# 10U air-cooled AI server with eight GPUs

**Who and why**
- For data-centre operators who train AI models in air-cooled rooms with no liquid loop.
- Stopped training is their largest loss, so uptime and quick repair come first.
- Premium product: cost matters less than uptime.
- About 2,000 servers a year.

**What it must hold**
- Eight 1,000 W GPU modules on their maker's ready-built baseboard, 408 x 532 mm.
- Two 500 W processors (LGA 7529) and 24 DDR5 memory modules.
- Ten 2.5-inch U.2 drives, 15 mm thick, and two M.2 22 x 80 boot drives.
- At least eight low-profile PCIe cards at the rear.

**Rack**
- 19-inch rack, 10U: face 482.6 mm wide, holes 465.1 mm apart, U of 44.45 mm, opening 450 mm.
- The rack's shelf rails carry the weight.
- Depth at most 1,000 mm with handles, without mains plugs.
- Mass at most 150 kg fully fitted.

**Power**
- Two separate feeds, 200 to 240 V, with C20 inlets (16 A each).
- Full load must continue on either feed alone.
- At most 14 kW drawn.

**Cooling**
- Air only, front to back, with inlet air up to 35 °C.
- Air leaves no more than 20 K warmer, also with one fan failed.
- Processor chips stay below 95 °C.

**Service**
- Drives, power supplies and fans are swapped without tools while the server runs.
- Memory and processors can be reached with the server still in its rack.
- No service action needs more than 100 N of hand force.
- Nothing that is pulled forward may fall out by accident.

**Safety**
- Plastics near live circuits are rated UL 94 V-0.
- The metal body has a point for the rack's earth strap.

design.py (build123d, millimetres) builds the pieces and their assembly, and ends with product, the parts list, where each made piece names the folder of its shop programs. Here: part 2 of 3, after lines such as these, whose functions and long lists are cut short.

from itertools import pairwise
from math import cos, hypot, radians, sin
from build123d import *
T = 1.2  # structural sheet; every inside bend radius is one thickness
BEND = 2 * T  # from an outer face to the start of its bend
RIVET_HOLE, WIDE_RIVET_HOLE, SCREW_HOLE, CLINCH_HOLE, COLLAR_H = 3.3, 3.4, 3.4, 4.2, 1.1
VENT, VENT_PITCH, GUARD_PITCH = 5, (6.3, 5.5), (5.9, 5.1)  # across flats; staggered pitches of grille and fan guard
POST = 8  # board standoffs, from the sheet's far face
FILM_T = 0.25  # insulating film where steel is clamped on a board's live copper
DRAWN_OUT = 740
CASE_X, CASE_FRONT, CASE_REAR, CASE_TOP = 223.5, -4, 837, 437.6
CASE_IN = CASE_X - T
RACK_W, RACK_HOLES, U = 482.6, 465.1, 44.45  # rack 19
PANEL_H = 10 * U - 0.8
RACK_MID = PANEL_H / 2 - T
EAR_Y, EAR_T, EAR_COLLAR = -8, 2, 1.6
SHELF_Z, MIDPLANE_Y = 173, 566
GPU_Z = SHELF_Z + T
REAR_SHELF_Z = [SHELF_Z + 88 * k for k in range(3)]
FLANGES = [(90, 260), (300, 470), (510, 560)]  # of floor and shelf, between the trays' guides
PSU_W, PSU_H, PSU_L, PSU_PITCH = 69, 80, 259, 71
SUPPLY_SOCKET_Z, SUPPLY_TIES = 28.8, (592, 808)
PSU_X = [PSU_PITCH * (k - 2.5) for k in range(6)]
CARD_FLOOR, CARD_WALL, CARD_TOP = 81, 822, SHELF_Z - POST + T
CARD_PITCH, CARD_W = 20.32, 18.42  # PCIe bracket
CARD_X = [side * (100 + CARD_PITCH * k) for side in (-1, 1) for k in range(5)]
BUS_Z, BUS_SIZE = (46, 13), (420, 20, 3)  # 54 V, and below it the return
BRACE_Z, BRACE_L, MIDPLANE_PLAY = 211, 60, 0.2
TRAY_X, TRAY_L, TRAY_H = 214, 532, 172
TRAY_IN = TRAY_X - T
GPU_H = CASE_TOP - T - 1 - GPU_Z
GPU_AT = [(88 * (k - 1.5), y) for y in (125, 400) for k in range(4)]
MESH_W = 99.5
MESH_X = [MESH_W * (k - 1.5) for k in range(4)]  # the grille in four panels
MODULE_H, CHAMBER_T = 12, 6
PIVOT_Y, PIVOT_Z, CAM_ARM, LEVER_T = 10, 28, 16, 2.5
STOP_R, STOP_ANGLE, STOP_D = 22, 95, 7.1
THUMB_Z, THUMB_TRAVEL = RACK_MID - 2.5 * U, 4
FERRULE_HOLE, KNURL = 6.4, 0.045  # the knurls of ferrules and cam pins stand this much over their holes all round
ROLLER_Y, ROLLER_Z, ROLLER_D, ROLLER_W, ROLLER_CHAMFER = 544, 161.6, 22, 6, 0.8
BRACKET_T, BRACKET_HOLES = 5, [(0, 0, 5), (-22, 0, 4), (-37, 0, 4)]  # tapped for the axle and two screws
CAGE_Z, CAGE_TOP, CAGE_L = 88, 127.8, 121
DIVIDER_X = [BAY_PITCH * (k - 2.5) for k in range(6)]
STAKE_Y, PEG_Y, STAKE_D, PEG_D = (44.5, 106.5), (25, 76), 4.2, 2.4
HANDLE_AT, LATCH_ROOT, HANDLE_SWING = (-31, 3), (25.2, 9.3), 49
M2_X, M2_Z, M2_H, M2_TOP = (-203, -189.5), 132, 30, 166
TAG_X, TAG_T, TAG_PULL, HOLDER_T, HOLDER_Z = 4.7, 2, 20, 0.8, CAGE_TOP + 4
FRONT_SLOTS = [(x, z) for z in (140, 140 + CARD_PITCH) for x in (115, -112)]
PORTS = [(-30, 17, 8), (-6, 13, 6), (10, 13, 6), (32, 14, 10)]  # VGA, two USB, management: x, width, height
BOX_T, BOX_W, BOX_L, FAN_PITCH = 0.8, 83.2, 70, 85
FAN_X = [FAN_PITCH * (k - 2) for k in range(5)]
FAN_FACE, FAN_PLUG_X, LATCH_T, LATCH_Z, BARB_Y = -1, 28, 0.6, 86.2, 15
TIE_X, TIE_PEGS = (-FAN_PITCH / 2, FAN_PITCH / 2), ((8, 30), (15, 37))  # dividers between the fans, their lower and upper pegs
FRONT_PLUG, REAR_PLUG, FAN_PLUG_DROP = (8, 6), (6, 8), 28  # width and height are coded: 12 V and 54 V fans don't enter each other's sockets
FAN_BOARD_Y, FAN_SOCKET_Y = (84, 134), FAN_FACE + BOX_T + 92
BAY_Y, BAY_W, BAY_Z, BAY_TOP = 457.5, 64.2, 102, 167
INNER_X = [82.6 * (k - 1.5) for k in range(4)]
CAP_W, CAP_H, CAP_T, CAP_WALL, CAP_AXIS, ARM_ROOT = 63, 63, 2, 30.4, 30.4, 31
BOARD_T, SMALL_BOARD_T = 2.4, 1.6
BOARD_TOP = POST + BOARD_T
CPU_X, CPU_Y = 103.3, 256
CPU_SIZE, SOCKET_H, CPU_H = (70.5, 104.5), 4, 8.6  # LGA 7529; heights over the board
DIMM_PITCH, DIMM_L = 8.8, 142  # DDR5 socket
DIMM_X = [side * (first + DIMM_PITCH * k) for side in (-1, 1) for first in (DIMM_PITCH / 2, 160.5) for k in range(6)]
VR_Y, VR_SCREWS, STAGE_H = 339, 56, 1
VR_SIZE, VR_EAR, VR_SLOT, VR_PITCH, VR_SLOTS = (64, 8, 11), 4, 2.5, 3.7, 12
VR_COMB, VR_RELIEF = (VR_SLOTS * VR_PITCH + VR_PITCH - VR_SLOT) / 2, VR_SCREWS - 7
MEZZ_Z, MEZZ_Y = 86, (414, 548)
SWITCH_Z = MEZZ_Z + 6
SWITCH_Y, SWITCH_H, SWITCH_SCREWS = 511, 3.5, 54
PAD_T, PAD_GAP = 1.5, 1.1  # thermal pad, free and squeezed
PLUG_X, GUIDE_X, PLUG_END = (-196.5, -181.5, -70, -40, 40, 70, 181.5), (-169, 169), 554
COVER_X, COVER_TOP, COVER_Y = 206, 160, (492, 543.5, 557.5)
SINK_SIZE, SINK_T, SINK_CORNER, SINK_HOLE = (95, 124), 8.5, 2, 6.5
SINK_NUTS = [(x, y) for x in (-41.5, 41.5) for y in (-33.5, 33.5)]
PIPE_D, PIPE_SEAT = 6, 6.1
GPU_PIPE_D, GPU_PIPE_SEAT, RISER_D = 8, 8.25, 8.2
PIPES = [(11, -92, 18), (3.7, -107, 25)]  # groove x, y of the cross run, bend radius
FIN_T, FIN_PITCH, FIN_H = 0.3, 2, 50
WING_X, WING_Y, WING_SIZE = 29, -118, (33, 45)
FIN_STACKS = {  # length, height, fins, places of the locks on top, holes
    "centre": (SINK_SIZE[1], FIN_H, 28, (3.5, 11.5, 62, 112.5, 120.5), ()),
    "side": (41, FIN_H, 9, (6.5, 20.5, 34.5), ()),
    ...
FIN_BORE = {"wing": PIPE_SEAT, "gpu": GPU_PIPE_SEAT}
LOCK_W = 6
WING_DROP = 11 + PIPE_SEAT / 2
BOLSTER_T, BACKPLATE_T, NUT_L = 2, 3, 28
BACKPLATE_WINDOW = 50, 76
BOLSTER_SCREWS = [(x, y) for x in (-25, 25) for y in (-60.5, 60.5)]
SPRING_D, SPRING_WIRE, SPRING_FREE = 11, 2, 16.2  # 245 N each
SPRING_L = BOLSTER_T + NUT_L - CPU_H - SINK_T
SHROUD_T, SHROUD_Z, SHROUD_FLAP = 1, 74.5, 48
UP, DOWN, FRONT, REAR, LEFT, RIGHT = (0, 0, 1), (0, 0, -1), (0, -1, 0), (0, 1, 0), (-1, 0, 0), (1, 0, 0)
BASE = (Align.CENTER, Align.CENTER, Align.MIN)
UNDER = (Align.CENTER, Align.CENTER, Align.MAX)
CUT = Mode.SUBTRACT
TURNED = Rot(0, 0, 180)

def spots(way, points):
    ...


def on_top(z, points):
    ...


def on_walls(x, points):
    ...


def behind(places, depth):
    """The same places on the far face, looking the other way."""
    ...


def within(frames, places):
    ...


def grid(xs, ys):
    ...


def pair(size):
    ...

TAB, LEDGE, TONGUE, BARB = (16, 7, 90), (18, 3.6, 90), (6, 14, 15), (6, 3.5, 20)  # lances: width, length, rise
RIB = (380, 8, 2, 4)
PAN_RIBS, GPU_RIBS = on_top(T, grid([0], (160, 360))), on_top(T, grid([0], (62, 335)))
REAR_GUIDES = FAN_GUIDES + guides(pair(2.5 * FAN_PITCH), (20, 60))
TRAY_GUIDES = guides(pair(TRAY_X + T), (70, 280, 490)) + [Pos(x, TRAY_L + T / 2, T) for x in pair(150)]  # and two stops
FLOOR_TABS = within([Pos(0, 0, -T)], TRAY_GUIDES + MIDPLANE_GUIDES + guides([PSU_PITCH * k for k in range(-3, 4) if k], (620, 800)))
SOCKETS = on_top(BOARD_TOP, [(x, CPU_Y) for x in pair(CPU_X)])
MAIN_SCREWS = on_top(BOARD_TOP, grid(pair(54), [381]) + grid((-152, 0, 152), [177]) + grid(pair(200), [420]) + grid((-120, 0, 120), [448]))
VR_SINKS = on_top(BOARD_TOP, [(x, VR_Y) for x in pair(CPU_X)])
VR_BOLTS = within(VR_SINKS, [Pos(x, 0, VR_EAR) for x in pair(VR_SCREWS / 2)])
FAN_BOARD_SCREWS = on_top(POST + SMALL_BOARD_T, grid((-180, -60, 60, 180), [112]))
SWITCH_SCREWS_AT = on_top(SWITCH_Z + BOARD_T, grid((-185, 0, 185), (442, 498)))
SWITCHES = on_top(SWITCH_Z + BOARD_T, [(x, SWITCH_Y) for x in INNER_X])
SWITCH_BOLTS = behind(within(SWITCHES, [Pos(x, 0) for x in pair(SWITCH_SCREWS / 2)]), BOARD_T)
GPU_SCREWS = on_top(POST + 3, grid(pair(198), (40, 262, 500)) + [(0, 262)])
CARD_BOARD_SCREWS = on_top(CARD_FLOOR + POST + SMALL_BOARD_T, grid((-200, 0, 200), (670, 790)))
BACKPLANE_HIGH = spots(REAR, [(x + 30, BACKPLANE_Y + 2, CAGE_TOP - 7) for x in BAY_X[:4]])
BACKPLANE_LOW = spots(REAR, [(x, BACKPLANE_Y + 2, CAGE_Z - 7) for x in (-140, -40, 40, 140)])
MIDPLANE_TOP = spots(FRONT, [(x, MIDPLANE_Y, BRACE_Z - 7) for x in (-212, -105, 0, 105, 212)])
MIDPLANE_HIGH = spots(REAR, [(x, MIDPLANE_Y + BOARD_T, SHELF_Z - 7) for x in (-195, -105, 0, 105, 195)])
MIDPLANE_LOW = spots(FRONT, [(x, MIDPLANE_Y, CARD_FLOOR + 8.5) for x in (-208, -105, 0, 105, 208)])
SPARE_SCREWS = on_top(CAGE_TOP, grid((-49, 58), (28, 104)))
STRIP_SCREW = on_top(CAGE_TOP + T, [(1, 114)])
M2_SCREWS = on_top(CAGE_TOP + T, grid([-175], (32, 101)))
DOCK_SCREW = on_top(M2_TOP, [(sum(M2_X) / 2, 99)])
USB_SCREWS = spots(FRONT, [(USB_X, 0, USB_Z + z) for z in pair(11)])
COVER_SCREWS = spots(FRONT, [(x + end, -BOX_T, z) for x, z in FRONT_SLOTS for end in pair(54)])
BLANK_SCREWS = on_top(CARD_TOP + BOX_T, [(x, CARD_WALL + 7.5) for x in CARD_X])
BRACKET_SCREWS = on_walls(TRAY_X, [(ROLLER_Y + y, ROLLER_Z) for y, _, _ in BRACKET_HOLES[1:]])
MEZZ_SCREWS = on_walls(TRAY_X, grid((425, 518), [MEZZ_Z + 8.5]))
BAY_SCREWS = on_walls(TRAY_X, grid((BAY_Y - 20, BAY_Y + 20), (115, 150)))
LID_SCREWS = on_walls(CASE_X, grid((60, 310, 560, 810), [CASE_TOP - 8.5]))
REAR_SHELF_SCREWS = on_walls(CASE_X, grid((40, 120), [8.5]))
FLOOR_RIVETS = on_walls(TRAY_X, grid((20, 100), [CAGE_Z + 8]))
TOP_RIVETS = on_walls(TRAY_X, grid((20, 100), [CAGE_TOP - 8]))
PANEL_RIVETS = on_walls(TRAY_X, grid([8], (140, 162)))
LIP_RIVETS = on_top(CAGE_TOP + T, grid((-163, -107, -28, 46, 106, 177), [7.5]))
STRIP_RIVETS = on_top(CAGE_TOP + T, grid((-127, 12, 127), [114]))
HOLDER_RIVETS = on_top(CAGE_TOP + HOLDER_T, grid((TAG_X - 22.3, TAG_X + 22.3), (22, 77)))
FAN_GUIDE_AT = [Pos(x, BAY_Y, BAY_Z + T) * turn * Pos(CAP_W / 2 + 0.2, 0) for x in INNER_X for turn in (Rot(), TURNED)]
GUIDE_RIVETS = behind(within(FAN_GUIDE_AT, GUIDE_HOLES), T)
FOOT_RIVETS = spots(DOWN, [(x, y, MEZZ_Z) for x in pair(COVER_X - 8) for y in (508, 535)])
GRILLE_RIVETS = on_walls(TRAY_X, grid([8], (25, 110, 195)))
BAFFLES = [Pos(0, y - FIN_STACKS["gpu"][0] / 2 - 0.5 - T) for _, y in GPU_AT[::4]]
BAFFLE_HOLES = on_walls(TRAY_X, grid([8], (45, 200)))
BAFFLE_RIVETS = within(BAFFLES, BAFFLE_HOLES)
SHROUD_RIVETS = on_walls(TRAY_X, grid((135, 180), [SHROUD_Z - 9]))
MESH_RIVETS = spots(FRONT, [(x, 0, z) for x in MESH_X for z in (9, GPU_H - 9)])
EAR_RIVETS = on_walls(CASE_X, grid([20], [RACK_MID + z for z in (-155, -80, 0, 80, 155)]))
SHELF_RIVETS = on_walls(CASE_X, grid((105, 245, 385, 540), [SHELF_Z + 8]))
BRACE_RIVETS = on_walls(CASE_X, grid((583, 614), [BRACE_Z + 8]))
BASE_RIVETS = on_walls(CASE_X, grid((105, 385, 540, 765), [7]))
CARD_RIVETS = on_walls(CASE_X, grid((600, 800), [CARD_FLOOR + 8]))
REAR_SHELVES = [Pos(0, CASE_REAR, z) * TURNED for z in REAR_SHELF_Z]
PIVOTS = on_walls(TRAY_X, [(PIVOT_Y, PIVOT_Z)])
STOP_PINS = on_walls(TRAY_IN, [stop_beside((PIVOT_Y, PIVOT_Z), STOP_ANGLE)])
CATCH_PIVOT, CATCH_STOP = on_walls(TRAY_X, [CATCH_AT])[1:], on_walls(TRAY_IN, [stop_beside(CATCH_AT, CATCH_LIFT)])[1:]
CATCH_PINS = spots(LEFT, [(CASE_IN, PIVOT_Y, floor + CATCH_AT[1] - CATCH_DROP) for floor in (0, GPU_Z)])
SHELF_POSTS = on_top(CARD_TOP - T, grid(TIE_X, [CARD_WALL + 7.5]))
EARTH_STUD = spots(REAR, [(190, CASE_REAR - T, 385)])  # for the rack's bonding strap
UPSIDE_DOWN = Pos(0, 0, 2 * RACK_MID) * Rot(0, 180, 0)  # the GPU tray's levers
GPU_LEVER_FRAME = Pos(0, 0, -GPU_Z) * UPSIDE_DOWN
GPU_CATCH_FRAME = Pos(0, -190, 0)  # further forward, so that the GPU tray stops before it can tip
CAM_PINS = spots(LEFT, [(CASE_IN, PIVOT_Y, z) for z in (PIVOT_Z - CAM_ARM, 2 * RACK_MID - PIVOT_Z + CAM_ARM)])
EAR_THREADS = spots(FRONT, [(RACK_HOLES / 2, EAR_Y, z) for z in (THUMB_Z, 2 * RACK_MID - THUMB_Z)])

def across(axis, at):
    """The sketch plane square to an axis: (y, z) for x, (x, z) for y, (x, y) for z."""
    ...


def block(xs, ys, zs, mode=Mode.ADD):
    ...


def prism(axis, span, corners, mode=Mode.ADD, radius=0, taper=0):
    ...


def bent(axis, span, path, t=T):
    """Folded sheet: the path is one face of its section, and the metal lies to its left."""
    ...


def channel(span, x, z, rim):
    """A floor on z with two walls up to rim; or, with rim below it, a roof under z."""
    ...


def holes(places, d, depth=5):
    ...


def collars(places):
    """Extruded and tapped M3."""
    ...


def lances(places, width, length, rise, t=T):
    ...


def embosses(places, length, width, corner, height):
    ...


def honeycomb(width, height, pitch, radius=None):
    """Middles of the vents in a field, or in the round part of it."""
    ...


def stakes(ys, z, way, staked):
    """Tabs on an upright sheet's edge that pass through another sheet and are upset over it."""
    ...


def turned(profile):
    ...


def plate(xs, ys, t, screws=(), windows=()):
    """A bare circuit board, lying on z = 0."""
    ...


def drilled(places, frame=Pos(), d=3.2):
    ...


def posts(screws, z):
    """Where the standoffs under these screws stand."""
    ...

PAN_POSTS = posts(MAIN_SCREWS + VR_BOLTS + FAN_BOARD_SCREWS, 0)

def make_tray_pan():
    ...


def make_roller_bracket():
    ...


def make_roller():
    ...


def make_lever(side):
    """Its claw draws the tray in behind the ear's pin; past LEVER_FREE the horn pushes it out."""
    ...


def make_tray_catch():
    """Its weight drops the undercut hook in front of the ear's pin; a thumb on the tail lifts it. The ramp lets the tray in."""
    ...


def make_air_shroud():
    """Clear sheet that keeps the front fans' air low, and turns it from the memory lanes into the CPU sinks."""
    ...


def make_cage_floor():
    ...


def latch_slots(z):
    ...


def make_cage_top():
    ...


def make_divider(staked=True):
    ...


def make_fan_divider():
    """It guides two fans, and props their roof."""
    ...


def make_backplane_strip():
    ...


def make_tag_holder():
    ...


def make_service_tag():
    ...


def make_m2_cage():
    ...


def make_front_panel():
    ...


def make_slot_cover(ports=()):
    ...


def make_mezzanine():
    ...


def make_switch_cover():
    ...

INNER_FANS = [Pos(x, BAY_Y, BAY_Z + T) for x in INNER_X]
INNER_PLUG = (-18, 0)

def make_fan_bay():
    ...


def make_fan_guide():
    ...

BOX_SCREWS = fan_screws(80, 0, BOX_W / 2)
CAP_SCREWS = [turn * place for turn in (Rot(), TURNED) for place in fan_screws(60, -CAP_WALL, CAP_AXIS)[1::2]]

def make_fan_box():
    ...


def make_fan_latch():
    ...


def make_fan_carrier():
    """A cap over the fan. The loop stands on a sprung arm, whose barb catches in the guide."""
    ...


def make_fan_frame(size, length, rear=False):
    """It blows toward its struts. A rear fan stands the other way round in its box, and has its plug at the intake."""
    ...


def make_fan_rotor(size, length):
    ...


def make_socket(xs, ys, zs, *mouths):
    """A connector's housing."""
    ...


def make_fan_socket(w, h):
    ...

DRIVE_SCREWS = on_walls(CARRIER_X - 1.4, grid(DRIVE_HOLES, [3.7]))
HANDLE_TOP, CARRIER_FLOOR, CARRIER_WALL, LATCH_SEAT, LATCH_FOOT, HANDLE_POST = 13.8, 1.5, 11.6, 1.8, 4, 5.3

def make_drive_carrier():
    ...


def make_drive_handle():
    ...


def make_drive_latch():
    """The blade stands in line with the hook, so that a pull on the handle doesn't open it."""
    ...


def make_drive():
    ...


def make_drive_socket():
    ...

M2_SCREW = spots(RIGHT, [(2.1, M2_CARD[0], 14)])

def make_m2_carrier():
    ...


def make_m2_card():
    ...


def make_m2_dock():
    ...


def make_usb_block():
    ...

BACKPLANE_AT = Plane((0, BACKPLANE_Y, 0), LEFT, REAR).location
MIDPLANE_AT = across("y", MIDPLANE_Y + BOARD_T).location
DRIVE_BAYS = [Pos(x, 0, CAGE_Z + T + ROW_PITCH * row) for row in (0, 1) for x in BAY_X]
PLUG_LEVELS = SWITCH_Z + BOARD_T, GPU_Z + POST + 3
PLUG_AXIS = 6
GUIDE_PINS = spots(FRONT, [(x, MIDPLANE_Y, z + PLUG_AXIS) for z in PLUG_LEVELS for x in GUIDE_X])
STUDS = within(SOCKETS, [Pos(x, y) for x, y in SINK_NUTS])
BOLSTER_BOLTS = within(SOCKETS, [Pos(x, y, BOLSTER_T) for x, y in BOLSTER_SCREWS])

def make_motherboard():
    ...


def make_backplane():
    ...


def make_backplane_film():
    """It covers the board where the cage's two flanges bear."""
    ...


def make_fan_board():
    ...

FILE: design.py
def make_switch_board():
    return plate(pair(COVER_X - 2.5), (432, PLUG_END - 8), BOARD_T, drilled(SWITCH_SCREWS_AT + SWITCH_BOLTS))


def make_midplane():
    windows = [(x, z, 52, height) for x in PSU_X for z, height in ((68, 20), (135, 46))]  # air
    return plate(pair(219), (2, BRACE_Z - 2), BOARD_T, drilled(MIDPLANE_TOP + MIDPLANE_HIGH + MIDPLANE_LOW + GUIDE_PINS, MIDPLANE_AT), windows)


def make_card_board():
    return plate(pair(210), (660, 800), SMALL_BOARD_T, drilled(CARD_BOARD_SCREWS))


def make_bus_bar():
    with BuildPart() as bar:
        Box(*BUS_SIZE, align=BASE)
    return bar.part


def make_memory_socket():
    with BuildPart() as socket:
        block(pair(3.6), pair(DIMM_L / 2), (0, 6))
        block(pair(0.8), pair(DIMM_L / 2), (2.4, 6), CUT)  # DIMM, 133.35 long
    return socket.part


def make_memory_latches():
    """The end latches, and the contact row that shows in the slot."""
    with BuildPart() as latches:
        block(pair(0.8), pair(DIMM_L / 2), (2.4, 3.6))
        for side in (-1, 1):
            block(pair(0.8), (side * 66.8, side * DIMM_L / 2), (3.6, 6))
            block(pair(3), (side * 65, side * DIMM_L / 2), (6, 19))
            block(pair(0.8), (side * 65, side * 66.8), (6, 19), CUT)
    return latches.part


def make_cpu_socket():
    w, l = CPU_SIZE
    return make_socket(pair(w / 2 + 1.5), pair(l / 2 + 1.5), (0, SOCKET_H + 1.5), (pair(w / 2 + 0.1), pair(l / 2 + 0.1), (SOCKET_H, 9)))


def make_cpu():
    with BuildPart() as cpu:
        with Locations((0, 0, SOCKET_H)):
            Box(*CPU_SIZE, 1.8, align=BASE)
            Box(62, 92, CPU_H - SOCKET_H, align=BASE)
    return cpu.part


def make_socket_plate(t, window, stud, screw):
    with BuildPart() as frame:
        with BuildSketch():
            RectangleRounded(SINK_SIZE[0], 132, 4)
            RectangleRounded(*window, 1, mode=CUT)
            with Locations(*SINK_NUTS):
                Circle(stud / 2, mode=CUT)
            with Locations(*BOLSTER_SCREWS):
                Circle(screw / 2, mode=CUT)
        extrude(amount=t)
    return frame.part


def make_bolster_plate():
    return make_socket_plate(BOLSTER_T, (CPU_SIZE[0] + 3.6, CPU_SIZE[1] + 3.6), 4.3, SCREW_HOLE)


def make_backplate():
    return make_socket_plate(BACKPLATE_T, BACKPLATE_WINDOW, 4, 3)


def make_backplate_film():
    return make_socket_plate(FILM_T, BACKPLATE_WINDOW, 4.3, SCREW_HOLE)


def make_tray_plug():
    with BuildPart() as plug:
        block(pair(6), (-23, 0), (0, 2 * PLUG_AXIS))
        chamfer(plug.edges().group_by(Axis.Y)[-1], 1.2)
    return plug.part


def make_guide_block():
    with BuildPart() as guide:
        block(pair(3.5), (-23, -1), (0, 2 * PLUG_AXIS))
        with Locations(*spots(REAR, [(0, -1, PLUG_AXIS)])):
            CounterSinkHole(4.2 / 2, 6 / 2, 16, 90)
    return guide.part



def make_sink_base():
    with BuildPart() as base:
        with BuildSketch():
            RectangleRounded(*SINK_SIZE, SINK_CORNER)
            with Locations(*SINK_NUTS):
                Circle(SINK_HOLE / 2, mode=CUT)
        extrude(amount=SINK_T)
        with BuildSketch(Plane.XZ), Locations(*[(side * x, SINK_T) for x, _, _ in PIPES for side in (-1, 1)]):
            SlotOverall(2 * PIPE_SEAT, PIPE_SEAT, rotation=90)
        extrude(amount=SINK_SIZE[1], both=True, mode=CUT)
    return base.part


def make_heat_pipe(x, y, radius):
    with BuildPart() as pipe:
        with BuildLine() as path:
            FilletPolyline((x, 58), (x, y), (WING_X + 66, y), radius=radius)
        with BuildSketch(across("y", 58)), Locations((x, 0)):
            Circle(PIPE_D / 2)
        sweep(path=path.line)
    return pipe.part


def stack_width(kind):
    return (FIN_STACKS[kind][2] - 1) * FIN_PITCH + FIN_T


def make_fins(kind):
    """Zipper fins, stacked along z: a closed foot, locks on top and collars for the pipes."""
    length, height, count, locks, bores = FIN_STACKS[kind]
    with BuildPart() as fins:
        with BuildSketch(*[across("z", FIN_PITCH * k) for k in range(count)]):
            Rectangle(length, height, align=Align.MIN)
        extrude(amount=FIN_T)
        with BuildSketch():
            Rectangle(length, FIN_T, align=Align.MIN)
            for x in locks:
                with Locations((x, height - FIN_T / 2)):
                    Rectangle(LOCK_W, FIN_T)
            for bore in bores:
                with Locations(bore):
                    Circle(FIN_BORE[kind] / 2 + FIN_T)
        extrude(amount=stack_width(kind))
        if bores:
            holes(on_top(0, bores), FIN_BORE[kind], stack_width(kind))
    return fins.part


def make_sink_plate():
    return plate(pair(26), pair(36.5), 0.5)


def make_regulator_sink():
    length, width, height = VR_SIZE
    with BuildPart() as sink:
        Box(length, width, VR_EAR, align=BASE)
        Box(2 * VR_COMB, width, height, align=BASE)
        with Locations((0, 0, VR_EAR)), GridLocations(VR_PITCH, 0, VR_SLOTS, 1):
            Box(VR_SLOT, width, height, align=BASE, mode=CUT)
        Box(VR_RELIEF, width, STAGE_H, align=BASE, mode=CUT)  # over the power stages
        holes([Pos(x, 0) for x in pair(VR_SCREWS / 2)], SCREW_HOLE)
    return sink.part


SWITCH_SINK_L, SWITCH_SINK_ROOF = 36, SWITCH_H + PAD_GAP + 4


def switch_sink_section():
    roof, tips, fin = SWITCH_SINK_ROOF, 38, 1.3
    fins = [point for k in range(10) for x in [4.7 * (4.5 - k)] for point in ((x + fin / 2, roof), (x + fin / 2, tips), (x - fin / 2, tips), (x - fin / 2, roof))]
    return [(-32, 0), (-22, 0), (-22, SWITCH_H + PAD_GAP), (22, SWITCH_H + PAD_GAP), (22, 0), (32, 0), (32, roof), *fins, (-32, roof)]


def make_switch_sink():
    with BuildPart() as sink:
        prism("y", pair(SWITCH_SINK_L / 2), switch_sink_section())
        holes([Pos(x, 0) for x in pair(SWITCH_SCREWS / 2)], 3, 9)
    return sink.part

# GPU tray

def make_gpu_pan():
    with BuildPart() as pan:
        channel((0, TRAY_L), TRAY_X, 0, GPU_H)
        holes(GRILLE_RIVETS + BAFFLE_RIVETS, RIVET_HOLE)
        holes(posts(GPU_SCREWS, 0), CLINCH_HOLE)
        holes(within([GPU_LEVER_FRAME], STOP_PINS) + within([GPU_CATCH_FRAME], CATCH_STOP), STOP_D)
        holes(within([GPU_LEVER_FRAME], PIVOTS) + within([GPU_CATCH_FRAME], CATCH_PIVOT), 5.4)
        embosses(GPU_RIBS, *RIB)  # they also close the way under the baseboard
    return pan.part

def make_gpu_baffle():
    """It shuts every way but the fins of one row of sinks."""
    board = POST + 3 + 1
    sill, height = board + MODULE_H + CHAMBER_T, FIN_STACKS["gpu"][1]
    with BuildPart() as baffle:
        bent("z", (sill, GPU_H - 5), [(-TRAY_IN, 14), (-TRAY_IN, 0), (TRAY_IN, 0), (TRAY_IN, 14)])
        block(pair(TRAY_IN - BEND), (0, T), (board, GPU_H))
        block(pair(182), (0, T), (board, sill), CUT)
        with BuildSketch(Plane.XZ), Locations(*[(x, sill + height / 2 + 2) for x, _ in GPU_AT[:4]]):
            RectangleRounded(stack_width("gpu") - 1, height - 8, 2)
        extrude(amount=-T, mode=CUT)
        holes(BAFFLE_HOLES, RIVET_HOLE)
    return baffle.part


GRILLE = 394, GPU_H - 32


def make_gpu_frame():
    with BuildPart() as frame:
        block(pair(TRAY_IN - BEND), (0, T), (T, GPU_H))
        bent("z", (8, 208), [(-TRAY_IN, 13), (-TRAY_IN, 0), (TRAY_IN, 0), (TRAY_IN, 13)])
        with BuildSketch(Plane.XZ), Locations((0, GPU_H / 2)):
            RectangleRounded(*GRILLE, 4)
        extrude(amount=-T, mode=CUT)
        holes(GRILLE_RIVETS + MESH_RIVETS, RIVET_HOLE, 3)
    return frame.part


def make_gpu_mesh():
    vent = RegularPolygon(VENT / 2, 6, major_radius=False, rotation=30).wire()
    openings = [Pos(x, y) * vent for x, y in honeycomb(MESH_W - VENT, GRILLE[1], VENT_PITCH)]
    openings += [Pos(0, rivet.position.Z - GPU_H / 2) * Wire.make_circle(RIVET_HOLE / 2) for rivet in MESH_RIVETS[:2]]
    return Solid.extrude(Face(Wire.make_rect(MESH_W, GPU_H - 5), openings), (0, 0, T))


def make_gpu_baseboard():
    return plate(pair(204), (14, PLUG_END - 8), 3, drilled(GPU_SCREWS))


CHAMBER_SCREWS = on_top(CHAMBER_T, grid(pair(32), pair(80)))


def make_gpu_module():
    return plate(pair(40), pair(85), MODULE_H, drilled(CHAMBER_SCREWS, d=3))


def make_vapour_chamber():
    """Its heat pipes rise at one side and run across through the fins."""
    side = -stack_width("gpu") / 2 - 5.5
    with BuildPart() as chamber:
        add(plate((side - 4.5, 39), pair(85), CHAMBER_T, drilled(CHAMBER_SCREWS, d=SCREW_HOLE)))
        for y, z in FIN_STACKS["gpu"][4]:
            at = y - FIN_STACKS["gpu"][0] / 2
            with Locations((side, at, CHAMBER_T)):
                Cylinder(RISER_D / 2, z + RISER_D / 2 + 0.5, align=BASE)
            with Locations(Pos(side, at, CHAMBER_T + z) * Rot(0, 90, 0)):
                Cylinder(GPU_PIPE_D / 2, stack_width("gpu") + 6, align=BASE)
    return chamber.part


def make_link_sink():
    with BuildPart() as sink:
        Box(66, 80, 60, align=BASE)
        with Locations((0, 0, 8)), GridLocations(4, 0, 16, 1):
            Box(3, 80, 60, align=BASE, mode=CUT)
    return sink.part


# Chassis

def make_chassis_floor():
    with BuildPart() as floor:
        block(pair(CASE_IN - BEND), (CASE_FRONT, CASE_REAR), (-T, 0))
        for span in FLANGES + [(640, 780)]:
            channel(span, CASE_IN, -T, 13)
        holes(BASE_RIVETS, RIVET_HOLE)
        holes(on_top(0, grid([0], SUPPLY_TIES)), STAKE_D)
        lances(FLOOR_TABS, *TAB)
    return floor.part


def make_supply_divider(staked=True):
    """It hangs the floor under the supplies from the card tray."""
    with BuildPart() as divider:
        block(pair(T / 2), (SUPPLY_TIES[0] - 10, SUPPLY_TIES[1] + 10), (0, CARD_FLOOR))
        for y in SUPPLY_TIES:
            block(pair(T / 2), (y - 2, y + 2), (-T, 0))
        stakes(SUPPLY_TIES, CARD_FLOOR, 1, staked)
    return divider.part


def make_chassis_side():
    rivets = BASE_RIVETS + EAR_RIVETS + SHELF_RIVETS + BRACE_RIVETS + CARD_RIVETS
    with BuildPart() as side:
        block((0, T), (CASE_FRONT, CASE_REAR), (-T, CASE_TOP))
        for places, d in ((rivets, RIVET_HOLE), (LID_SCREWS + within(REAR_SHELVES, REAR_SHELF_SCREWS), SCREW_HOLE)):
            holes([Pos(-CASE_X) * place for place in places if place.position.X > 0], d)
    return side.part


def make_lid():
    with BuildPart() as lid:
        channel((40, CASE_REAR - 5), CASE_IN, CASE_TOP, CASE_TOP - 14)
        bent("x", pair(CASE_IN - BEND), [(CASE_REAR, REAR_SHELF_Z[-1] + 2), (CASE_REAR, CASE_TOP), (CASE_FRONT, CASE_TOP)])
        collars(behind(LID_SCREWS, 2 * T))
        holes(EARTH_STUD, 4)
    return lid.part


SHELF_TABS = within([Pos(0, 0, SHELF_Z)], TRAY_GUIDES)


def make_gpu_shelf():
    with BuildPart() as shelf:
        for span in FLANGES:
            channel(span, CASE_IN, SHELF_Z, SHELF_Z + 14)
        bent("x", pair(CASE_IN - BEND), [(MIDPLANE_Y, SHELF_Z - 12), (MIDPLANE_Y, GPU_Z), (CASE_FRONT, GPU_Z)])
        holes(SHELF_RIVETS, RIVET_HOLE)
        collars(behind(MIDPLANE_HIGH, BOARD_T + T))
        lances(SHELF_TABS, *TAB)
    return shelf.part


def make_midplane_brace():
    """It holds the midplane's top edge against the GPU tray's plugs."""
    front, rear = MIDPLANE_Y + BOARD_T, MIDPLANE_Y + BOARD_T + BRACE_L
    with BuildPart() as brace:
        bent("x", pair(CASE_IN - BEND), [(rear, BRACE_Z + 14), (rear, BRACE_Z + T), (front, BRACE_Z + T), (front, BRACE_Z - 12)])
        channel((front + 5, rear - 5), CASE_IN, BRACE_Z, BRACE_Z + 14)
        holes(BRACE_RIVETS, RIVET_HOLE)
        collars(behind(MIDPLANE_TOP, BOARD_T + T))
    return brace.part


def make_ear(side):
    inner = CASE_IN - EAR_T
    with BuildPart() as ear:
        bent("z", (4, PANEL_H - T - 7), [(inner, 30), (inner, EAR_Y), (RACK_W / 2, EAR_Y)], EAR_T)
        block((inner + 2 * EAR_T, RACK_W / 2), (EAR_Y, EAR_Y + EAR_T), (-T, PANEL_H - T))
        holes(EAR_RIVETS[5:], RIVET_HOLE)
        holes(CAM_PINS + CATCH_PINS * (side > 0), 6)
        with Locations(*behind(EAR_THREADS, EAR_T)):  # these collars enter the rack's square holes
            Cylinder((4 + EAR_T) / 2, EAR_COLLAR, align=BASE)
        holes(EAR_THREADS, 4)
        holes(spots(FRONT, [(RACK_HOLES / 2, EAR_Y, RACK_MID + U * k) for k in (-4.5, -1.5, 1.5, 4.5)]), 7)  # rack 19
    return ear.part if side > 0 else mirror(ear.part, Plane.YZ)


def make_fan_shelf():
    with BuildPart() as shelf:
        block(pair(CASE_IN - BEND), (0, 140), (0, T))
        for span in ((31, 49), (72, 140)):
            channel(span, CASE_IN, 0, 14)
        collars(behind(REAR_SHELF_SCREWS, 2 * T))
        holes(posts(FAN_BOARD_SCREWS, 0), CLINCH_HOLE)
        holes(on_top(0, grid(TIE_X, sum(TIE_PEGS, ()))), PEG_D)
        latch_slots(0)
        lances(REAR_GUIDES, *TAB)
    return shelf.part


PSU_BARB = 32
INLET_SIZE, INLETS = (32, 24, 21), spots(FRONT, [(x, 0, 14.5) for x in pair(16.5)])


def make_card_tray():
    front, rear, top = MIDPLANE_Y + BOARD_T, CARD_WALL + T, CARD_TOP - T
    with BuildPart() as tray:
        bent("x", pair(CASE_IN - BEND), [(front, CARD_FLOOR + 14), (front, CARD_FLOOR), (rear, CARD_FLOOR), (rear, top), (CASE_REAR - 2, top)])
        channel((front + 5, rear - 5), CASE_IN, CARD_FLOOR, CARD_FLOOR + 14)
        with Locations(*[(x, front, CARD_FLOOR + 14) for x in PLUG_X]):
            Box(16, 4, 4, mode=CUT)  # clear of the sockets' pins
        with Locations(*[(x, rear, 124.5) for x in CARD_X]):
            Box(12, 4, 55, mode=CUT)
        with Locations(*[(x, CASE_REAR - PSU_BARB - 3.7, CARD_FLOOR) for x in PSU_X]):
            Box(14, 8, 4, mode=CUT)
        holes(CARD_RIVETS, RIVET_HOLE)
        holes(posts(CARD_BOARD_SCREWS, CARD_FLOOR) + SHELF_POSTS, CLINCH_HOLE)
        holes(on_top(CARD_FLOOR, grid([0], SUPPLY_TIES)), STAKE_D)
        collars(behind(MIDPLANE_LOW, BOARD_T + T) + behind(BLANK_SCREWS, BOX_T + T))
    return tray.part


def make_card_blank():
    with BuildPart() as blank:
        bent("x", pair(CARD_W / 2), [(0, BOX_T - 79.2), (0, 0), (12, 0)], BOX_T)  # PCIe bracket, low profile
        holes([Pos(0, 7.5)], SCREW_HOLE)
    return blank.part


def make_supply():
    with BuildPart() as supply:
        block(pair(PSU_W / 2), (0, PSU_L), (0, PSU_H))
        block(pair(28), (PSU_L, PSU_L + 8), (SUPPLY_SOCKET_Z - 0.8, SUPPLY_SOCKET_Z + 0.8))
        chamfer(supply.edges().group_by(Axis.Y)[-1], 0.6)
        holes(spots(FRONT, [(0, 0, 51)]), 42, PSU_L)
        with Locations(*INLETS):
            Box(*INLET_SIZE, align=UNDER, mode=CUT)
        prism("x", (27, 32), [(0, 32), (-20, 32), (-20, 74), (0, 74), (0, 69), (-15, 69), (-15, 37), (0, 37)])
        block(pair(8), (0, 75), (PSU_H - 5, PSU_H), CUT)
    return supply.part


def make_inlet():
    with BuildPart() as inlet:
        Box(*INLET_SIZE, align=UNDER)
        Box(29, 21, 19, align=UNDER, mode=CUT)  # C20
        for x, y, tip in ((-6.5, -4, -5), (6.5, -4, -5), (0, 4, -2)):
            block((x - 3, x + 3), (y - 1, y + 1), (-19, tip))
    return inlet.part


def make_supply_latch():
    with BuildPart() as latch:
        prism("x", pair(6), [(-8, 79), (75, 79), (75, 79.8), (PSU_BARB + 6, 79.8), (PSU_BARB, 82.7), (PSU_BARB, 79.8), (-8, 79.8)])
    return latch.part


# Fasteners

def make_turned(*profile):
    with BuildPart() as part:
        turned(profile)
    return part.part


def make_screw(d, length, head, height, shoulder=(0, 0)):
    """The origin is where it seats; the shoulder, if it has one."""
    neck, rise = shoulder[0] or d, shoulder[1]
    with BuildPart() as screw:
        Cylinder(d / 2, length, align=UNDER)
        if rise:
            Cylinder(neck / 2, rise, align=BASE)
        with Locations((0, 0, rise)):
            Cylinder(head / 2, height, align=BASE)
        fillet(screw.edges().group_by(Axis.Z)[-1], 0.45 * height)
        with BuildSketch(across("z", rise + height)):
            Rectangle(0.55 * head, 0.13 * head)
            Rectangle(0.13 * head, 0.55 * head)
        extrude(amount=-0.6 * height, mode=CUT)
    return screw.part


def make_pan_screw(length):
    return make_screw(3, length, 5.6, 2.4)


def make_nut():
    with BuildPart() as nut:
        with BuildSketch():
            RegularPolygon(5.5 / 2, 6, major_radius=False)
            Circle(3 / 2, mode=CUT)
        extrude(amount=2.4)
    return nut.part


def make_rivet(grip):
    return make_turned((0.9, 1.2), (2.2, 1), (3.35, 0.45), (3.35, 0), (1.6, 0), (1.6, -grip), (2.3, -grip), (2.3, -grip - 1.5), (1.7, -grip - 3.2), (0, -grip - 3.2), (0, 0.2), (0.9, 0.2))


def make_push_rivet(grip):
    """Hollow and split, so that its two barbed legs close as they pass the hole."""
    with BuildPart() as rivet:
        turned([(1, 1), (3.35, 0.6), (3.35, 0), (1.6, 0), (1.6, -grip), (2.05, -grip - 0.3), (1.4, -grip - 3), (1, -grip - 3)])
        Box(1.2, 5, grip + 3, align=UNDER, mode=CUT)
    return rivet.part


def make_tube(outer, inner, length):
    return make_turned((inner / 2, 0), (outer / 2, 0), (outer / 2, length), (inner / 2, length))


# Assembly

def copies(name, first, last=None):
    return [f"{name}-{k}" for k in range(first, (last or first) + 1)]


def put(names, way=UP, travel=60):
    return {"put": [names] if isinstance(names, str) else names, "from": way, "travel": travel}


def group(name, *steps, way=UP, travel=200):
    return [{"group": name, "steps": list(steps)}, put("@" + name, way, travel)]


def fit(name, every, some=None, travel=14, sense=1):
    """Steps that put fasteners in along their axes."""
    ways = {}
    for place in some or every:
        way = tuple(round(sense * c) for c in Plane(place).z_dir)
        ways.setdefault(way, []).append(f"{name}-{every.index(place) + 1}")
    return [put(names, way, travel) for way, names in ways.items()]


def members(steps):
    return [name for step in steps for name in (members(step["steps"]) if "group" in step else step["put"]) if name[0] != "@"]


def point(place):
    return tuple(round(c, 3) for c in place.position)


def heading(place, way):
    return tuple(round(c, 3) for c in (place * Pos(*way)).position - place.position)


def strands(count, d, finish, *through, body="CPU tray", origin=(0, 0, T)):
    """A flat cable or a bundle. Each station is its middle, its direction, and the way across it."""
    return [{"d": d, "finish": finish, "through": [[body, tuple(Vector(origin) + Vector(*at) + Vector(*spread) * d * (k - (count - 1) / 2)), way] for at, way, spread in through]}
            for k in range(count)]


if __name__ == "__main__":
    TRAY = Pos(0, 0, T)
    CASE = Pos(0, DRAWN_OUT, T)
    GPU = CASE * Pos(0, 0, GPU_Z)

    def each(part, places, frame=TRAY):
        return [frame * place * part for place in places]

    lever_frames = [TRAY, CASE * UPSIDE_DOWN]
    fan_floors = [TRAY] + within([CASE], REAR_SHELVES[:2])
    fan_boxes = within(fan_floors, [Pos(x, FAN_FACE, T) for x in FAN_X])
    fan_axes = within(fan_boxes[:5], [Pos(0, BOX_T, BOX_W / 2)]) + within(fan_boxes[5:], [Pos(0, BOX_T + 80, BOX_W / 2) * TURNED])
    fan_ports = within(fan_boxes, [Pos(FAN_PLUG_X, FAN_SOCKET_Y - FAN_FACE, POST + SMALL_BOARD_T - T)])
    fan_sockets = copies("Fan socket", 1, 5) + copies("Rear fan socket", 1, 10)
    inner_axes = within([TRAY], within(INNER_FANS, [Pos(0, -28, CAP_AXIS)]))
    fan_screws_at = within(fan_boxes, BOX_SCREWS) + within([TRAY], within(INNER_FANS, CAP_SCREWS))
    sinks = within(SOCKETS, [Pos(0, 0, CPU_H)])
    fin_foot = [Pos(0, 0, SINK_T) * sink for sink in sinks]
    flank = stack_width("centre") / 2 + FIN_PITCH - FIN_T

    def stacks(kind, x, ys, z=0):
        starts = (x, -x - stack_width(kind)) if x > 0 else (x,)
        return within(fin_foot, [Plane.YZ.shift_origin((0, y, z)).offset(start).location for start in starts for y in ys])

    pipe_places = within(fin_foot, [Pos(0, 0, -PIPE_SEAT / 2) * turn for turn in (Rot(), Rot(0, 180, 0))])
    memory = on_top(BOARD_TOP, grid(DIMM_X, [CPU_Y]))
    plugs = [frame * Pos(x, PLUG_END, z) for frame, z in zip((TRAY, CASE), PLUG_LEVELS) for x in PLUG_X]
    blocks = [frame * Pos(x, PLUG_END, z) for frame, z in zip((TRAY, CASE), PLUG_LEVELS) for x in GUIDE_X]
    supplies = [CASE * Pos(x, CASE_REAR) * TURNED for x in PSU_X]
    pivots = within(lever_frames, PIVOTS)
    catch_frames = [TRAY, GPU * GPU_CATCH_FRAME]
    catch_pivots, catch_stops = within(catch_frames, CATCH_PIVOT), within(catch_frames, CATCH_STOP)
    thumbs = within(lever_frames, spots(FRONT, [(x, EAR_Y - LEVER_T, THUMB_Z) for x in pair(RACK_HOLES / 2)]))
    axles = on_walls(TRAY_IN, [(ROLLER_Y, ROLLER_Z)])
    covers = spots(FRONT, [(x, 0, z) for x, z in FRONT_SLOTS])
    gpus = on_top(POST + 3, GPU_AT)
    chambers = within(gpus, [Pos(0, 0, MODULE_H)])
    chamber_screws = within(chambers, CHAMBER_SCREWS)
    links = on_top(POST + 3, grid(pair(70), [262]))

    tray_rivets = FLOOR_RIVETS + TOP_RIVETS + PANEL_RIVETS + LIP_RIVETS + STRIP_RIVETS + GUIDE_RIVETS + FOOT_RIVETS
    case_rivets = BASE_RIVETS + SHELF_RIVETS + CARD_RIVETS + BRACE_RIVETS
    shelf_screws = [within([shelf], REAR_SHELF_SCREWS) for shelf in REAR_SHELVES]
    wall_screws, side_screws = MEZZ_SCREWS + BAY_SCREWS, LID_SCREWS + sum(shelf_screws, [])
    gpu_rivets = GRILLE_RIVETS + MESH_RIVETS + BAFFLE_RIVETS
    rear_board_screws = [within([shelf], FAN_BOARD_SCREWS) for shelf in REAR_SHELVES[:2]]

    tray_screws = MAIN_SCREWS + FAN_BOARD_SCREWS + SWITCH_SCREWS_AT + BACKPLANE_HIGH + BACKPLANE_LOW + DOCK_SCREW + USB_SCREWS
    case_screws = MIDPLANE_TOP + MIDPLANE_HIGH + MIDPLANE_LOW + CARD_BOARD_SCREWS + BLANK_SCREWS + sum(rear_board_screws, [])
    short_screws = SPARE_SCREWS + STRIP_SCREW + M2_SCREWS + COVER_SCREWS
    long_screws = BOLSTER_BOLTS + SWITCH_BOLTS
    hosts = [("Tray pan-1", TRAY, PAN_POSTS), ("GPU pan-1", GPU, posts(GPU_SCREWS, 0)), ("Card tray-1", CASE, posts(CARD_BOARD_SCREWS, CARD_FLOOR) + SHELF_POSTS),
             *[(f"Fan shelf-{k}", fan_floors[k], posts(FAN_BOARD_SCREWS, 0)) for k in (1, 2)]]
    standoffs = [(host, frame * place) for host, frame, places in hosts for place in places]

    def standoffs_in(sheet):
        return [f"Standoff-{k}" for k, (host, _) in enumerate(standoffs, 1) if host == sheet]

    rivet, screw, rotor80, wafer = make_rivet(2 * T), make_pan_screw(6), make_fan_rotor(80, 80), make_screw(3, 5, 5, 0.9)
    left_lever, right_lever, cover = make_lever(-1), make_lever(1), make_slot_cover()
    inner_socket = make_socket(pair(4.4), pair(6.4), (0, 7.3), (pair(3.3), pair(5.3), (2, 8)))
    midplane_socket = make_socket(pair(7.15), (-6, MIDPLANE_Y - PLUG_END), (-1.15, 13.15), (pair(6.25), (-6, 0), (-0.25, 12.25)))
    supply_socket = make_socket(pair(31), (PSU_L + 0.5, CASE_REAR - MIDPLANE_Y - BOARD_T), (23, 35),
                                (pair(28.5), (PSU_L, PSU_L + 8), (SUPPLY_SOCKET_Z - 1.1, SUPPLY_SOCKET_Z + 1.1)))
    guide_pin = make_turned((0, -6), (1.5, -6), (1.5, 0), (2, 0), (2, 22), (0.5, 25), (0, 25))
    cam_pin = make_turned((0, 0), (3 + KNURL, 0), (3 + KNURL, EAR_T), (6, EAR_T), (6, 5), (3, 5), (3, 7.5), (2.5, 8), (0, 8))
    ferrule = make_turned((2, -LEVER_T), (FERRULE_HOLE / 2 + KNURL, -LEVER_T), (FERRULE_HOLE / 2 + KNURL, 0), (4.5, 0), (4.5, 8), (1.6, 8), (1.6, 6), (2, 6))
    thumb_screw = make_turned((0, -6.3), (2, -6.3), (2, 2), (1.5, 2), (1.5, 8), (3, 8), (4, 9.5), (4, 12.3), (3.3, 13), (0, 13))
    sink_nut = make_turned((2, 0), (3, 0), (3, NUT_L), (5, NUT_L), (5, NUT_L + 3.5), (2.4, NUT_L + 3.5), (2.4, NUT_L + 0.5), (0, NUT_L + 0.5), (0, 12), (2, 12))
    clinch_nut = make_turned((2, -0.9), (2.7, -0.9), (2.7, 0), (3.95, 0), (3.95, 2), (2, 2))

    assembly = Compound(children=[
        TRAY * make_tray_pan(),  # Tray pan-1
        *each(make_roller_bracket(), [across("x", x).location * Pos(ROLLER_Y, ROLLER_Z) for x in (-TRAY_IN, TRAY_IN - BRACKET_T)]),  # Roller bracket
        *each(make_screw(4, 6, 7.6, 2.2), BRACKET_SCREWS),  # Bracket screw
        *each(make_roller(), within(axles, [Pos(0, 0, 0.2)])),  # Roller
        *each(make_screw(5, BRACKET_T, 12.6, 1.8, (8, ROLLER_W - 1.6)), axles),  # Roller axle
        *each(left_lever, lever_frames, Pos()),  # Left lever
        *each(right_lever, lever_frames, Pos()),  # Right lever
        *each(make_screw(4, 3.4, 11, 2, (6, LEVER_T + 0.6)), pivots + catch_pivots, Pos()),  # Lever pivot
        *each(make_tube(12, 6.4, 0.5), within(pivots, [Pos(0, 0, LEVER_T + 0.05)]), Pos()),  # Wave washer
        *each(clinch_nut, behind(pivots + catch_pivots, T), Pos()),  # Pivot nut
        *each(make_tube(STOP_D, 4, 5), within(lever_frames, STOP_PINS) + catch_stops, Pos()),  # Stop pin
        *each(make_tray_catch(), catch_frames, Pos()),  # Tray catch
        *each(ferrule, thumbs, Pos()),  # Thumb screw ferrule
        *each(thumb_screw, within(thumbs, [Pos(0, 0, THUMB_TRAVEL)]), Pos()),  # Thumb screw
        *each(make_tube(CLINCH_HOLE, 3, POST), [place for _, place in standoffs], Pos()),  # Standoff
        *each(rivet, tray_rivets),  # Tray rivet
        *each(screw, tray_screws),  # Tray screw
        *each(wafer, wall_screws),  # Wall screw
        *each(make_pan_screw(5), short_screws),  # Short screw
        *each(make_pan_screw(8), long_screws),  # Long screw

        TRAY * Pos(0, 0, POST) * make_motherboard(),  # Motherboard-1
        *each(make_memory_socket(), memory),  # Memory socket
        *each(make_memory_latches(), memory),  # Memory latches
        *each(make_cpu_socket(), SOCKETS),  # CPU socket
        *each(make_cpu(), SOCKETS),  # CPU
        *each(make_bolster_plate(), SOCKETS),  # Bolster plate
        *each(make_backplate(), within(SOCKETS, [Pos(0, 0, -BOARD_T - FILM_T - BACKPLATE_T)])),  # Backplate
        *each(make_backplate_film(), within(SOCKETS, [Pos(0, 0, -BOARD_T - FILM_T)])),  # Backplate film
        *each(make_turned((0, 0), (2, 0), (2, 16), (0, 16)), within(STUDS, [Pos(0, 0, -BOARD_T - FILM_T - BACKPLATE_T)])),  # Backplate stud
        *each(make_sink_base(), sinks),  # Sink base
        *each(make_heat_pipe(*PIPES[0]), pipe_places),  # Outer heat pipe
        *each(make_heat_pipe(*PIPES[1]), pipe_places),  # Inner heat pipe
        *each(make_fins("centre"), stacks("centre", -stack_width("centre") / 2, [-SINK_SIZE[1] / 2])),  # Centre fins
        *each(make_fins("side"), stacks("side", flank, [-FIN_STACKS["side"][0] / 2])),  # Side fins
        *each(make_fins("corner"), stacks("corner", flank, [-SINK_SIZE[1] / 2, SINK_SIZE[1] / 2 - FIN_STACKS["corner"][0]])),  # Corner fins
        *each(make_fins("wing"), stacks("wing", WING_X, [WING_Y], -WING_DROP)),  # Forward fins
        *each(make_sink_plate(), within(fin_foot, [Pos(0, 0, FIN_H)])),  # Sink top plate
        *each(make_tube(SPRING_D, SPRING_D - 2 * SPRING_WIRE, SPRING_L), within(STUDS, [Pos(0, 0, CPU_H + SINK_T)])),  # Sink spring
        *each(sink_nut, within(STUDS, [Pos(0, 0, BOLSTER_T)])),  # Sink nut
        *each(make_regulator_sink(), VR_SINKS),  # Regulator sink
        *each(make_pan_screw(12), VR_BOLTS),  # Regulator screw
        TRAY * make_air_shroud(),  # Air shroud-1
        *each(make_push_rivet(T + SHROUD_T), SHROUD_RIVETS),  # Shroud rivet

        TRAY * make_cage_floor(),  # Cage floor-1
        TRAY * make_cage_top(),  # Cage top-1
        *each(make_divider(), on_top(CAGE_Z + T, grid(DIVIDER_X, [0]))),  # Divider
        TRAY * make_backplane_strip(),  # Backplane strip-1
        TRAY * BACKPLANE_AT * make_backplane(),  # Backplane-1
        TRAY * BACKPLANE_AT * Pos(0, 0, -FILM_T) * make_backplane_film(),  # Backplane film-1
        *each(make_drive_socket(), DRIVE_BAYS),  # Drive socket
        TRAY * make_tag_holder(),  # Tag holder-1
        *each(make_rivet(T + HOLDER_T), HOLDER_RIVETS),  # Holder rivet
        TRAY * Pos(TAG_X, 0, CAGE_TOP) * make_service_tag(),  # Service tag-1
        TRAY * make_m2_cage(),  # M2 cage-1
        TRAY * make_m2_dock(),  # M2 dock-1
        *each(make_m2_carrier(), on_top(M2_Z, grid(M2_X, [0]))),  # M2 carrier
        *each(make_m2_card(), on_top(M2_Z, grid(M2_X, [0]))),  # M2 card
        *each(make_screw(2, 5, 4.5, 1), within(on_top(M2_Z, grid(M2_X, [0])), M2_SCREW)),  # M2 screw
        TRAY * make_front_panel(),  # Front panel-1
        *each(cover, covers[:3]),  # Slot cover
        TRAY * covers[3] * make_slot_cover(PORTS),  # Port cover-1
        TRAY * make_usb_block(),  # USB block-1
        *each(make_drive_carrier(), DRIVE_BAYS),  # Drive carrier
        *each(make_drive_handle(), DRIVE_BAYS),  # Drive handle
        *each(make_drive_latch(), DRIVE_BAYS),  # Drive latch
        *each(make_screw(2.2, 6, 6.4, 1.3), within(DRIVE_BAYS, on_top(HANDLE_TOP + 0.2, [HANDLE_AT]))),  # Handle screw
        *each(make_drive(), DRIVE_BAYS),  # Drive
        *each(wafer, within(DRIVE_BAYS, DRIVE_SCREWS)),  # Drive screw

        TRAY * make_mezzanine(),  # Mezzanine-1
        *each(make_tube(CLINCH_HOLE, 3, SWITCH_Z - MEZZ_Z), posts(SWITCH_SCREWS_AT, MEZZ_Z)),  # Low standoff
        TRAY * Pos(0, 0, SWITCH_Z) * make_switch_board(),  # Switch board-1
        *each(plate(pair(17.5), pair(17.5), SWITCH_H), SWITCHES),  # PCIe switch
        *each(plate(pair(17), pair(17), PAD_T), within(SWITCHES, [Pos(0, 0, SWITCH_H + PAD_GAP - PAD_T)])),  # Thermal pad
        *each(make_switch_sink(), SWITCHES),  # Switch sink
        *each(inner_socket, on_top(SWITCH_Z + BOARD_T, [(x + INNER_PLUG[0], BAY_Y) for x in INNER_X])),  # Inner fan socket
        *each(make_tray_plug(), plugs, Pos()),  # Tray plug
        *each(make_guide_block(), blocks, Pos()),  # Guide block
        TRAY * make_switch_cover(),  # Switch cover-1
        TRAY * make_fan_bay(),  # Fan bay-1
        *each(make_fan_guide(), FAN_GUIDE_AT),  # Fan guide
        *each(make_fan_carrier(), INNER_FANS),  # Fan carrier
        *each(make_fan_frame(60, 56), inner_axes, Pos()),  # Inner fan
        *each(make_fan_rotor(60, 56), inner_axes, Pos()),  # Inner fan rotor

        *each(make_fan_board(), within(fan_floors, [Pos(0, 0, POST)]), Pos()),  # Fan board
        *each(make_fan_socket(*FRONT_PLUG), fan_ports[:5], Pos()),  # Fan socket
        *each(make_fan_socket(*REAR_PLUG), fan_ports[5:], Pos()),  # Rear fan socket
        *each(make_fan_divider(), within(fan_floors, [Pos(x) for x in TIE_X]), Pos()),  # Fan divider
        *each(make_fan_box(), fan_boxes, Pos()),  # Fan box
        *each(make_fan_latch(), fan_boxes, Pos()),  # Fan latch
        *each(make_fan_frame(80, 80), fan_axes[:5], Pos()),  # Front fan
        *each(rotor80, fan_axes[:5], Pos()),  # Front fan rotor
        *each(make_fan_frame(80, 80, rear=True), fan_axes[5:], Pos()),  # Rear fan
        *each(rotor80, fan_axes[5:], Pos()),  # Rear fan rotor
        *each(make_screw(5, 6, 8, 1.4), fan_screws_at, Pos()),  # Fan screw

        GPU * make_gpu_pan(),  # GPU pan-1
        GPU * make_gpu_frame(),  # GPU front frame-1
        *each(make_gpu_mesh(), spots(FRONT, [(x, 2 * T, GPU_H / 2) for x in MESH_X]), GPU),  # GPU mesh
        *each(make_gpu_baffle(), BAFFLES, GPU),  # GPU baffle
        *each(rivet, gpu_rivets, GPU),  # GPU rivet
        GPU * Pos(0, 0, POST) * make_gpu_baseboard(),  # GPU baseboard-1
        *each(screw, GPU_SCREWS, GPU),  # Baseboard screw
        *each(make_gpu_module(), gpus, GPU),  # GPU module
        *each(make_vapour_chamber(), chambers, GPU),  # Vapour chamber
        *each(make_fins("gpu"), within(chambers, [Pos(-stack_width("gpu") / 2, -FIN_STACKS["gpu"][0] / 2, CHAMBER_T) * Plane.YZ.location]), GPU),  # GPU fins
        *each(make_pan_screw(12), chamber_screws, GPU),  # Chamber screw
        *each(make_link_sink(), links, GPU),  # Link switch heat sink

        CASE * make_chassis_floor(),  # Chassis floor-1

        *each(make_chassis_side(), [Pos(-CASE_X), Pos(CASE_IN)], CASE),  # Chassis side
        CASE * make_gpu_shelf(),  # GPU shelf-1
        CASE * make_supply_divider(),  # Supply divider-1
        CASE * make_lid(),  # Lid-1
        *each(make_turned((0, 0), (2, 0), (2, 10), (0, 10)), EARTH_STUD, CASE),  # Earth stud
        CASE * make_ear(1),  # Right ear-1
        CASE * make_ear(-1),  # Left ear-1
        *each(cam_pin, within([Pos(), UPSIDE_DOWN], CAM_PINS) + CATCH_PINS, CASE),  # Cam pin
        *each(plate(pair(8), pair(30), 1.5), spots(FRONT, [(x, EAR_Y, RACK_MID) for x in pair(RACK_HOLES / 2)]), CASE),  # Control panel
        *each(make_rivet(T + EAR_T), EAR_RIVETS, CASE),  # Ear rivet
        *each(rivet, case_rivets, CASE),  # Chassis rivet
        *each(screw, case_screws, CASE),  # Chassis screw
        *each(wafer, side_screws, CASE),  # Side screw
        CASE * MIDPLANE_AT * make_midplane(),  # Midplane-1
        CASE * make_midplane_brace(),  # Midplane brace-1
        *each(make_bus_bar(), spots(FRONT, [(0, MIDPLANE_Y, z) for z in BUS_Z]), CASE),  # Bus bar
        *each(midplane_socket, [Pos(x, PLUG_END, z) for z in PLUG_LEVELS for x in PLUG_X], CASE),  # Midplane socket
        *each(guide_pin, GUIDE_PINS, CASE),  # Guide pin
        *each(make_nut(), behind(GUIDE_PINS, BOARD_T), CASE),  # Guide nut
        *each(supply_socket, supplies, Pos()),  # Supply socket
        *each(make_supply(), supplies, Pos()),  # Power supply
        *each(make_supply_latch(), supplies, Pos()),  # Supply latch
        *each(make_inlet(), within(supplies, INLETS), Pos()),  # Supply inlet
        CASE * make_card_tray(),  # Card tray-1
        CASE * Pos(0, 0, CARD_FLOOR + POST) * make_card_board(),  # Card board-1
        *each(make_card_blank(), on_top(CARD_TOP, grid(CARD_X, [CARD_WALL])), CASE),  # Card blank
        *each(make_fan_shelf(), REAR_SHELVES, CASE),  # Fan shelf
    ])


    def levers(k):
        """A tray's catch, and both levers with their pivots and thumb screws."""
        steps = [put([f"Pivot nut-{4 + k}", f"Stop pin-{4 + k}"], LEFT, 10), put(f"Tray catch-{k}", RIGHT, 20), put(f"Lever pivot-{4 + k}", RIGHT, 20)]
        for n, lever in enumerate((f"Left lever-{k}", f"Right lever-{k}"), 2 * k - 1):
            out = heading(pivots[n - 1], UP)
            inward = tuple(-c for c in out)
            steps += [put([f"Pivot nut-{n}", f"Stop pin-{n}"], inward, 10),
                      *group(lever, put(lever), put([f"Thumb screw ferrule-{n}", f"Thumb screw-{n}"], FRONT, 20), way=out, travel=40),
                      put(f"Wave washer-{n}", out, 20), put(f"Lever pivot-{n}", out, 20)]
        return steps

    def fan_board(k, screws):
        return [*group(f"fan board {k}", put(f"Fan board-{k}"), put(fan_sockets[5 * k - 5:5 * k])), *screws]
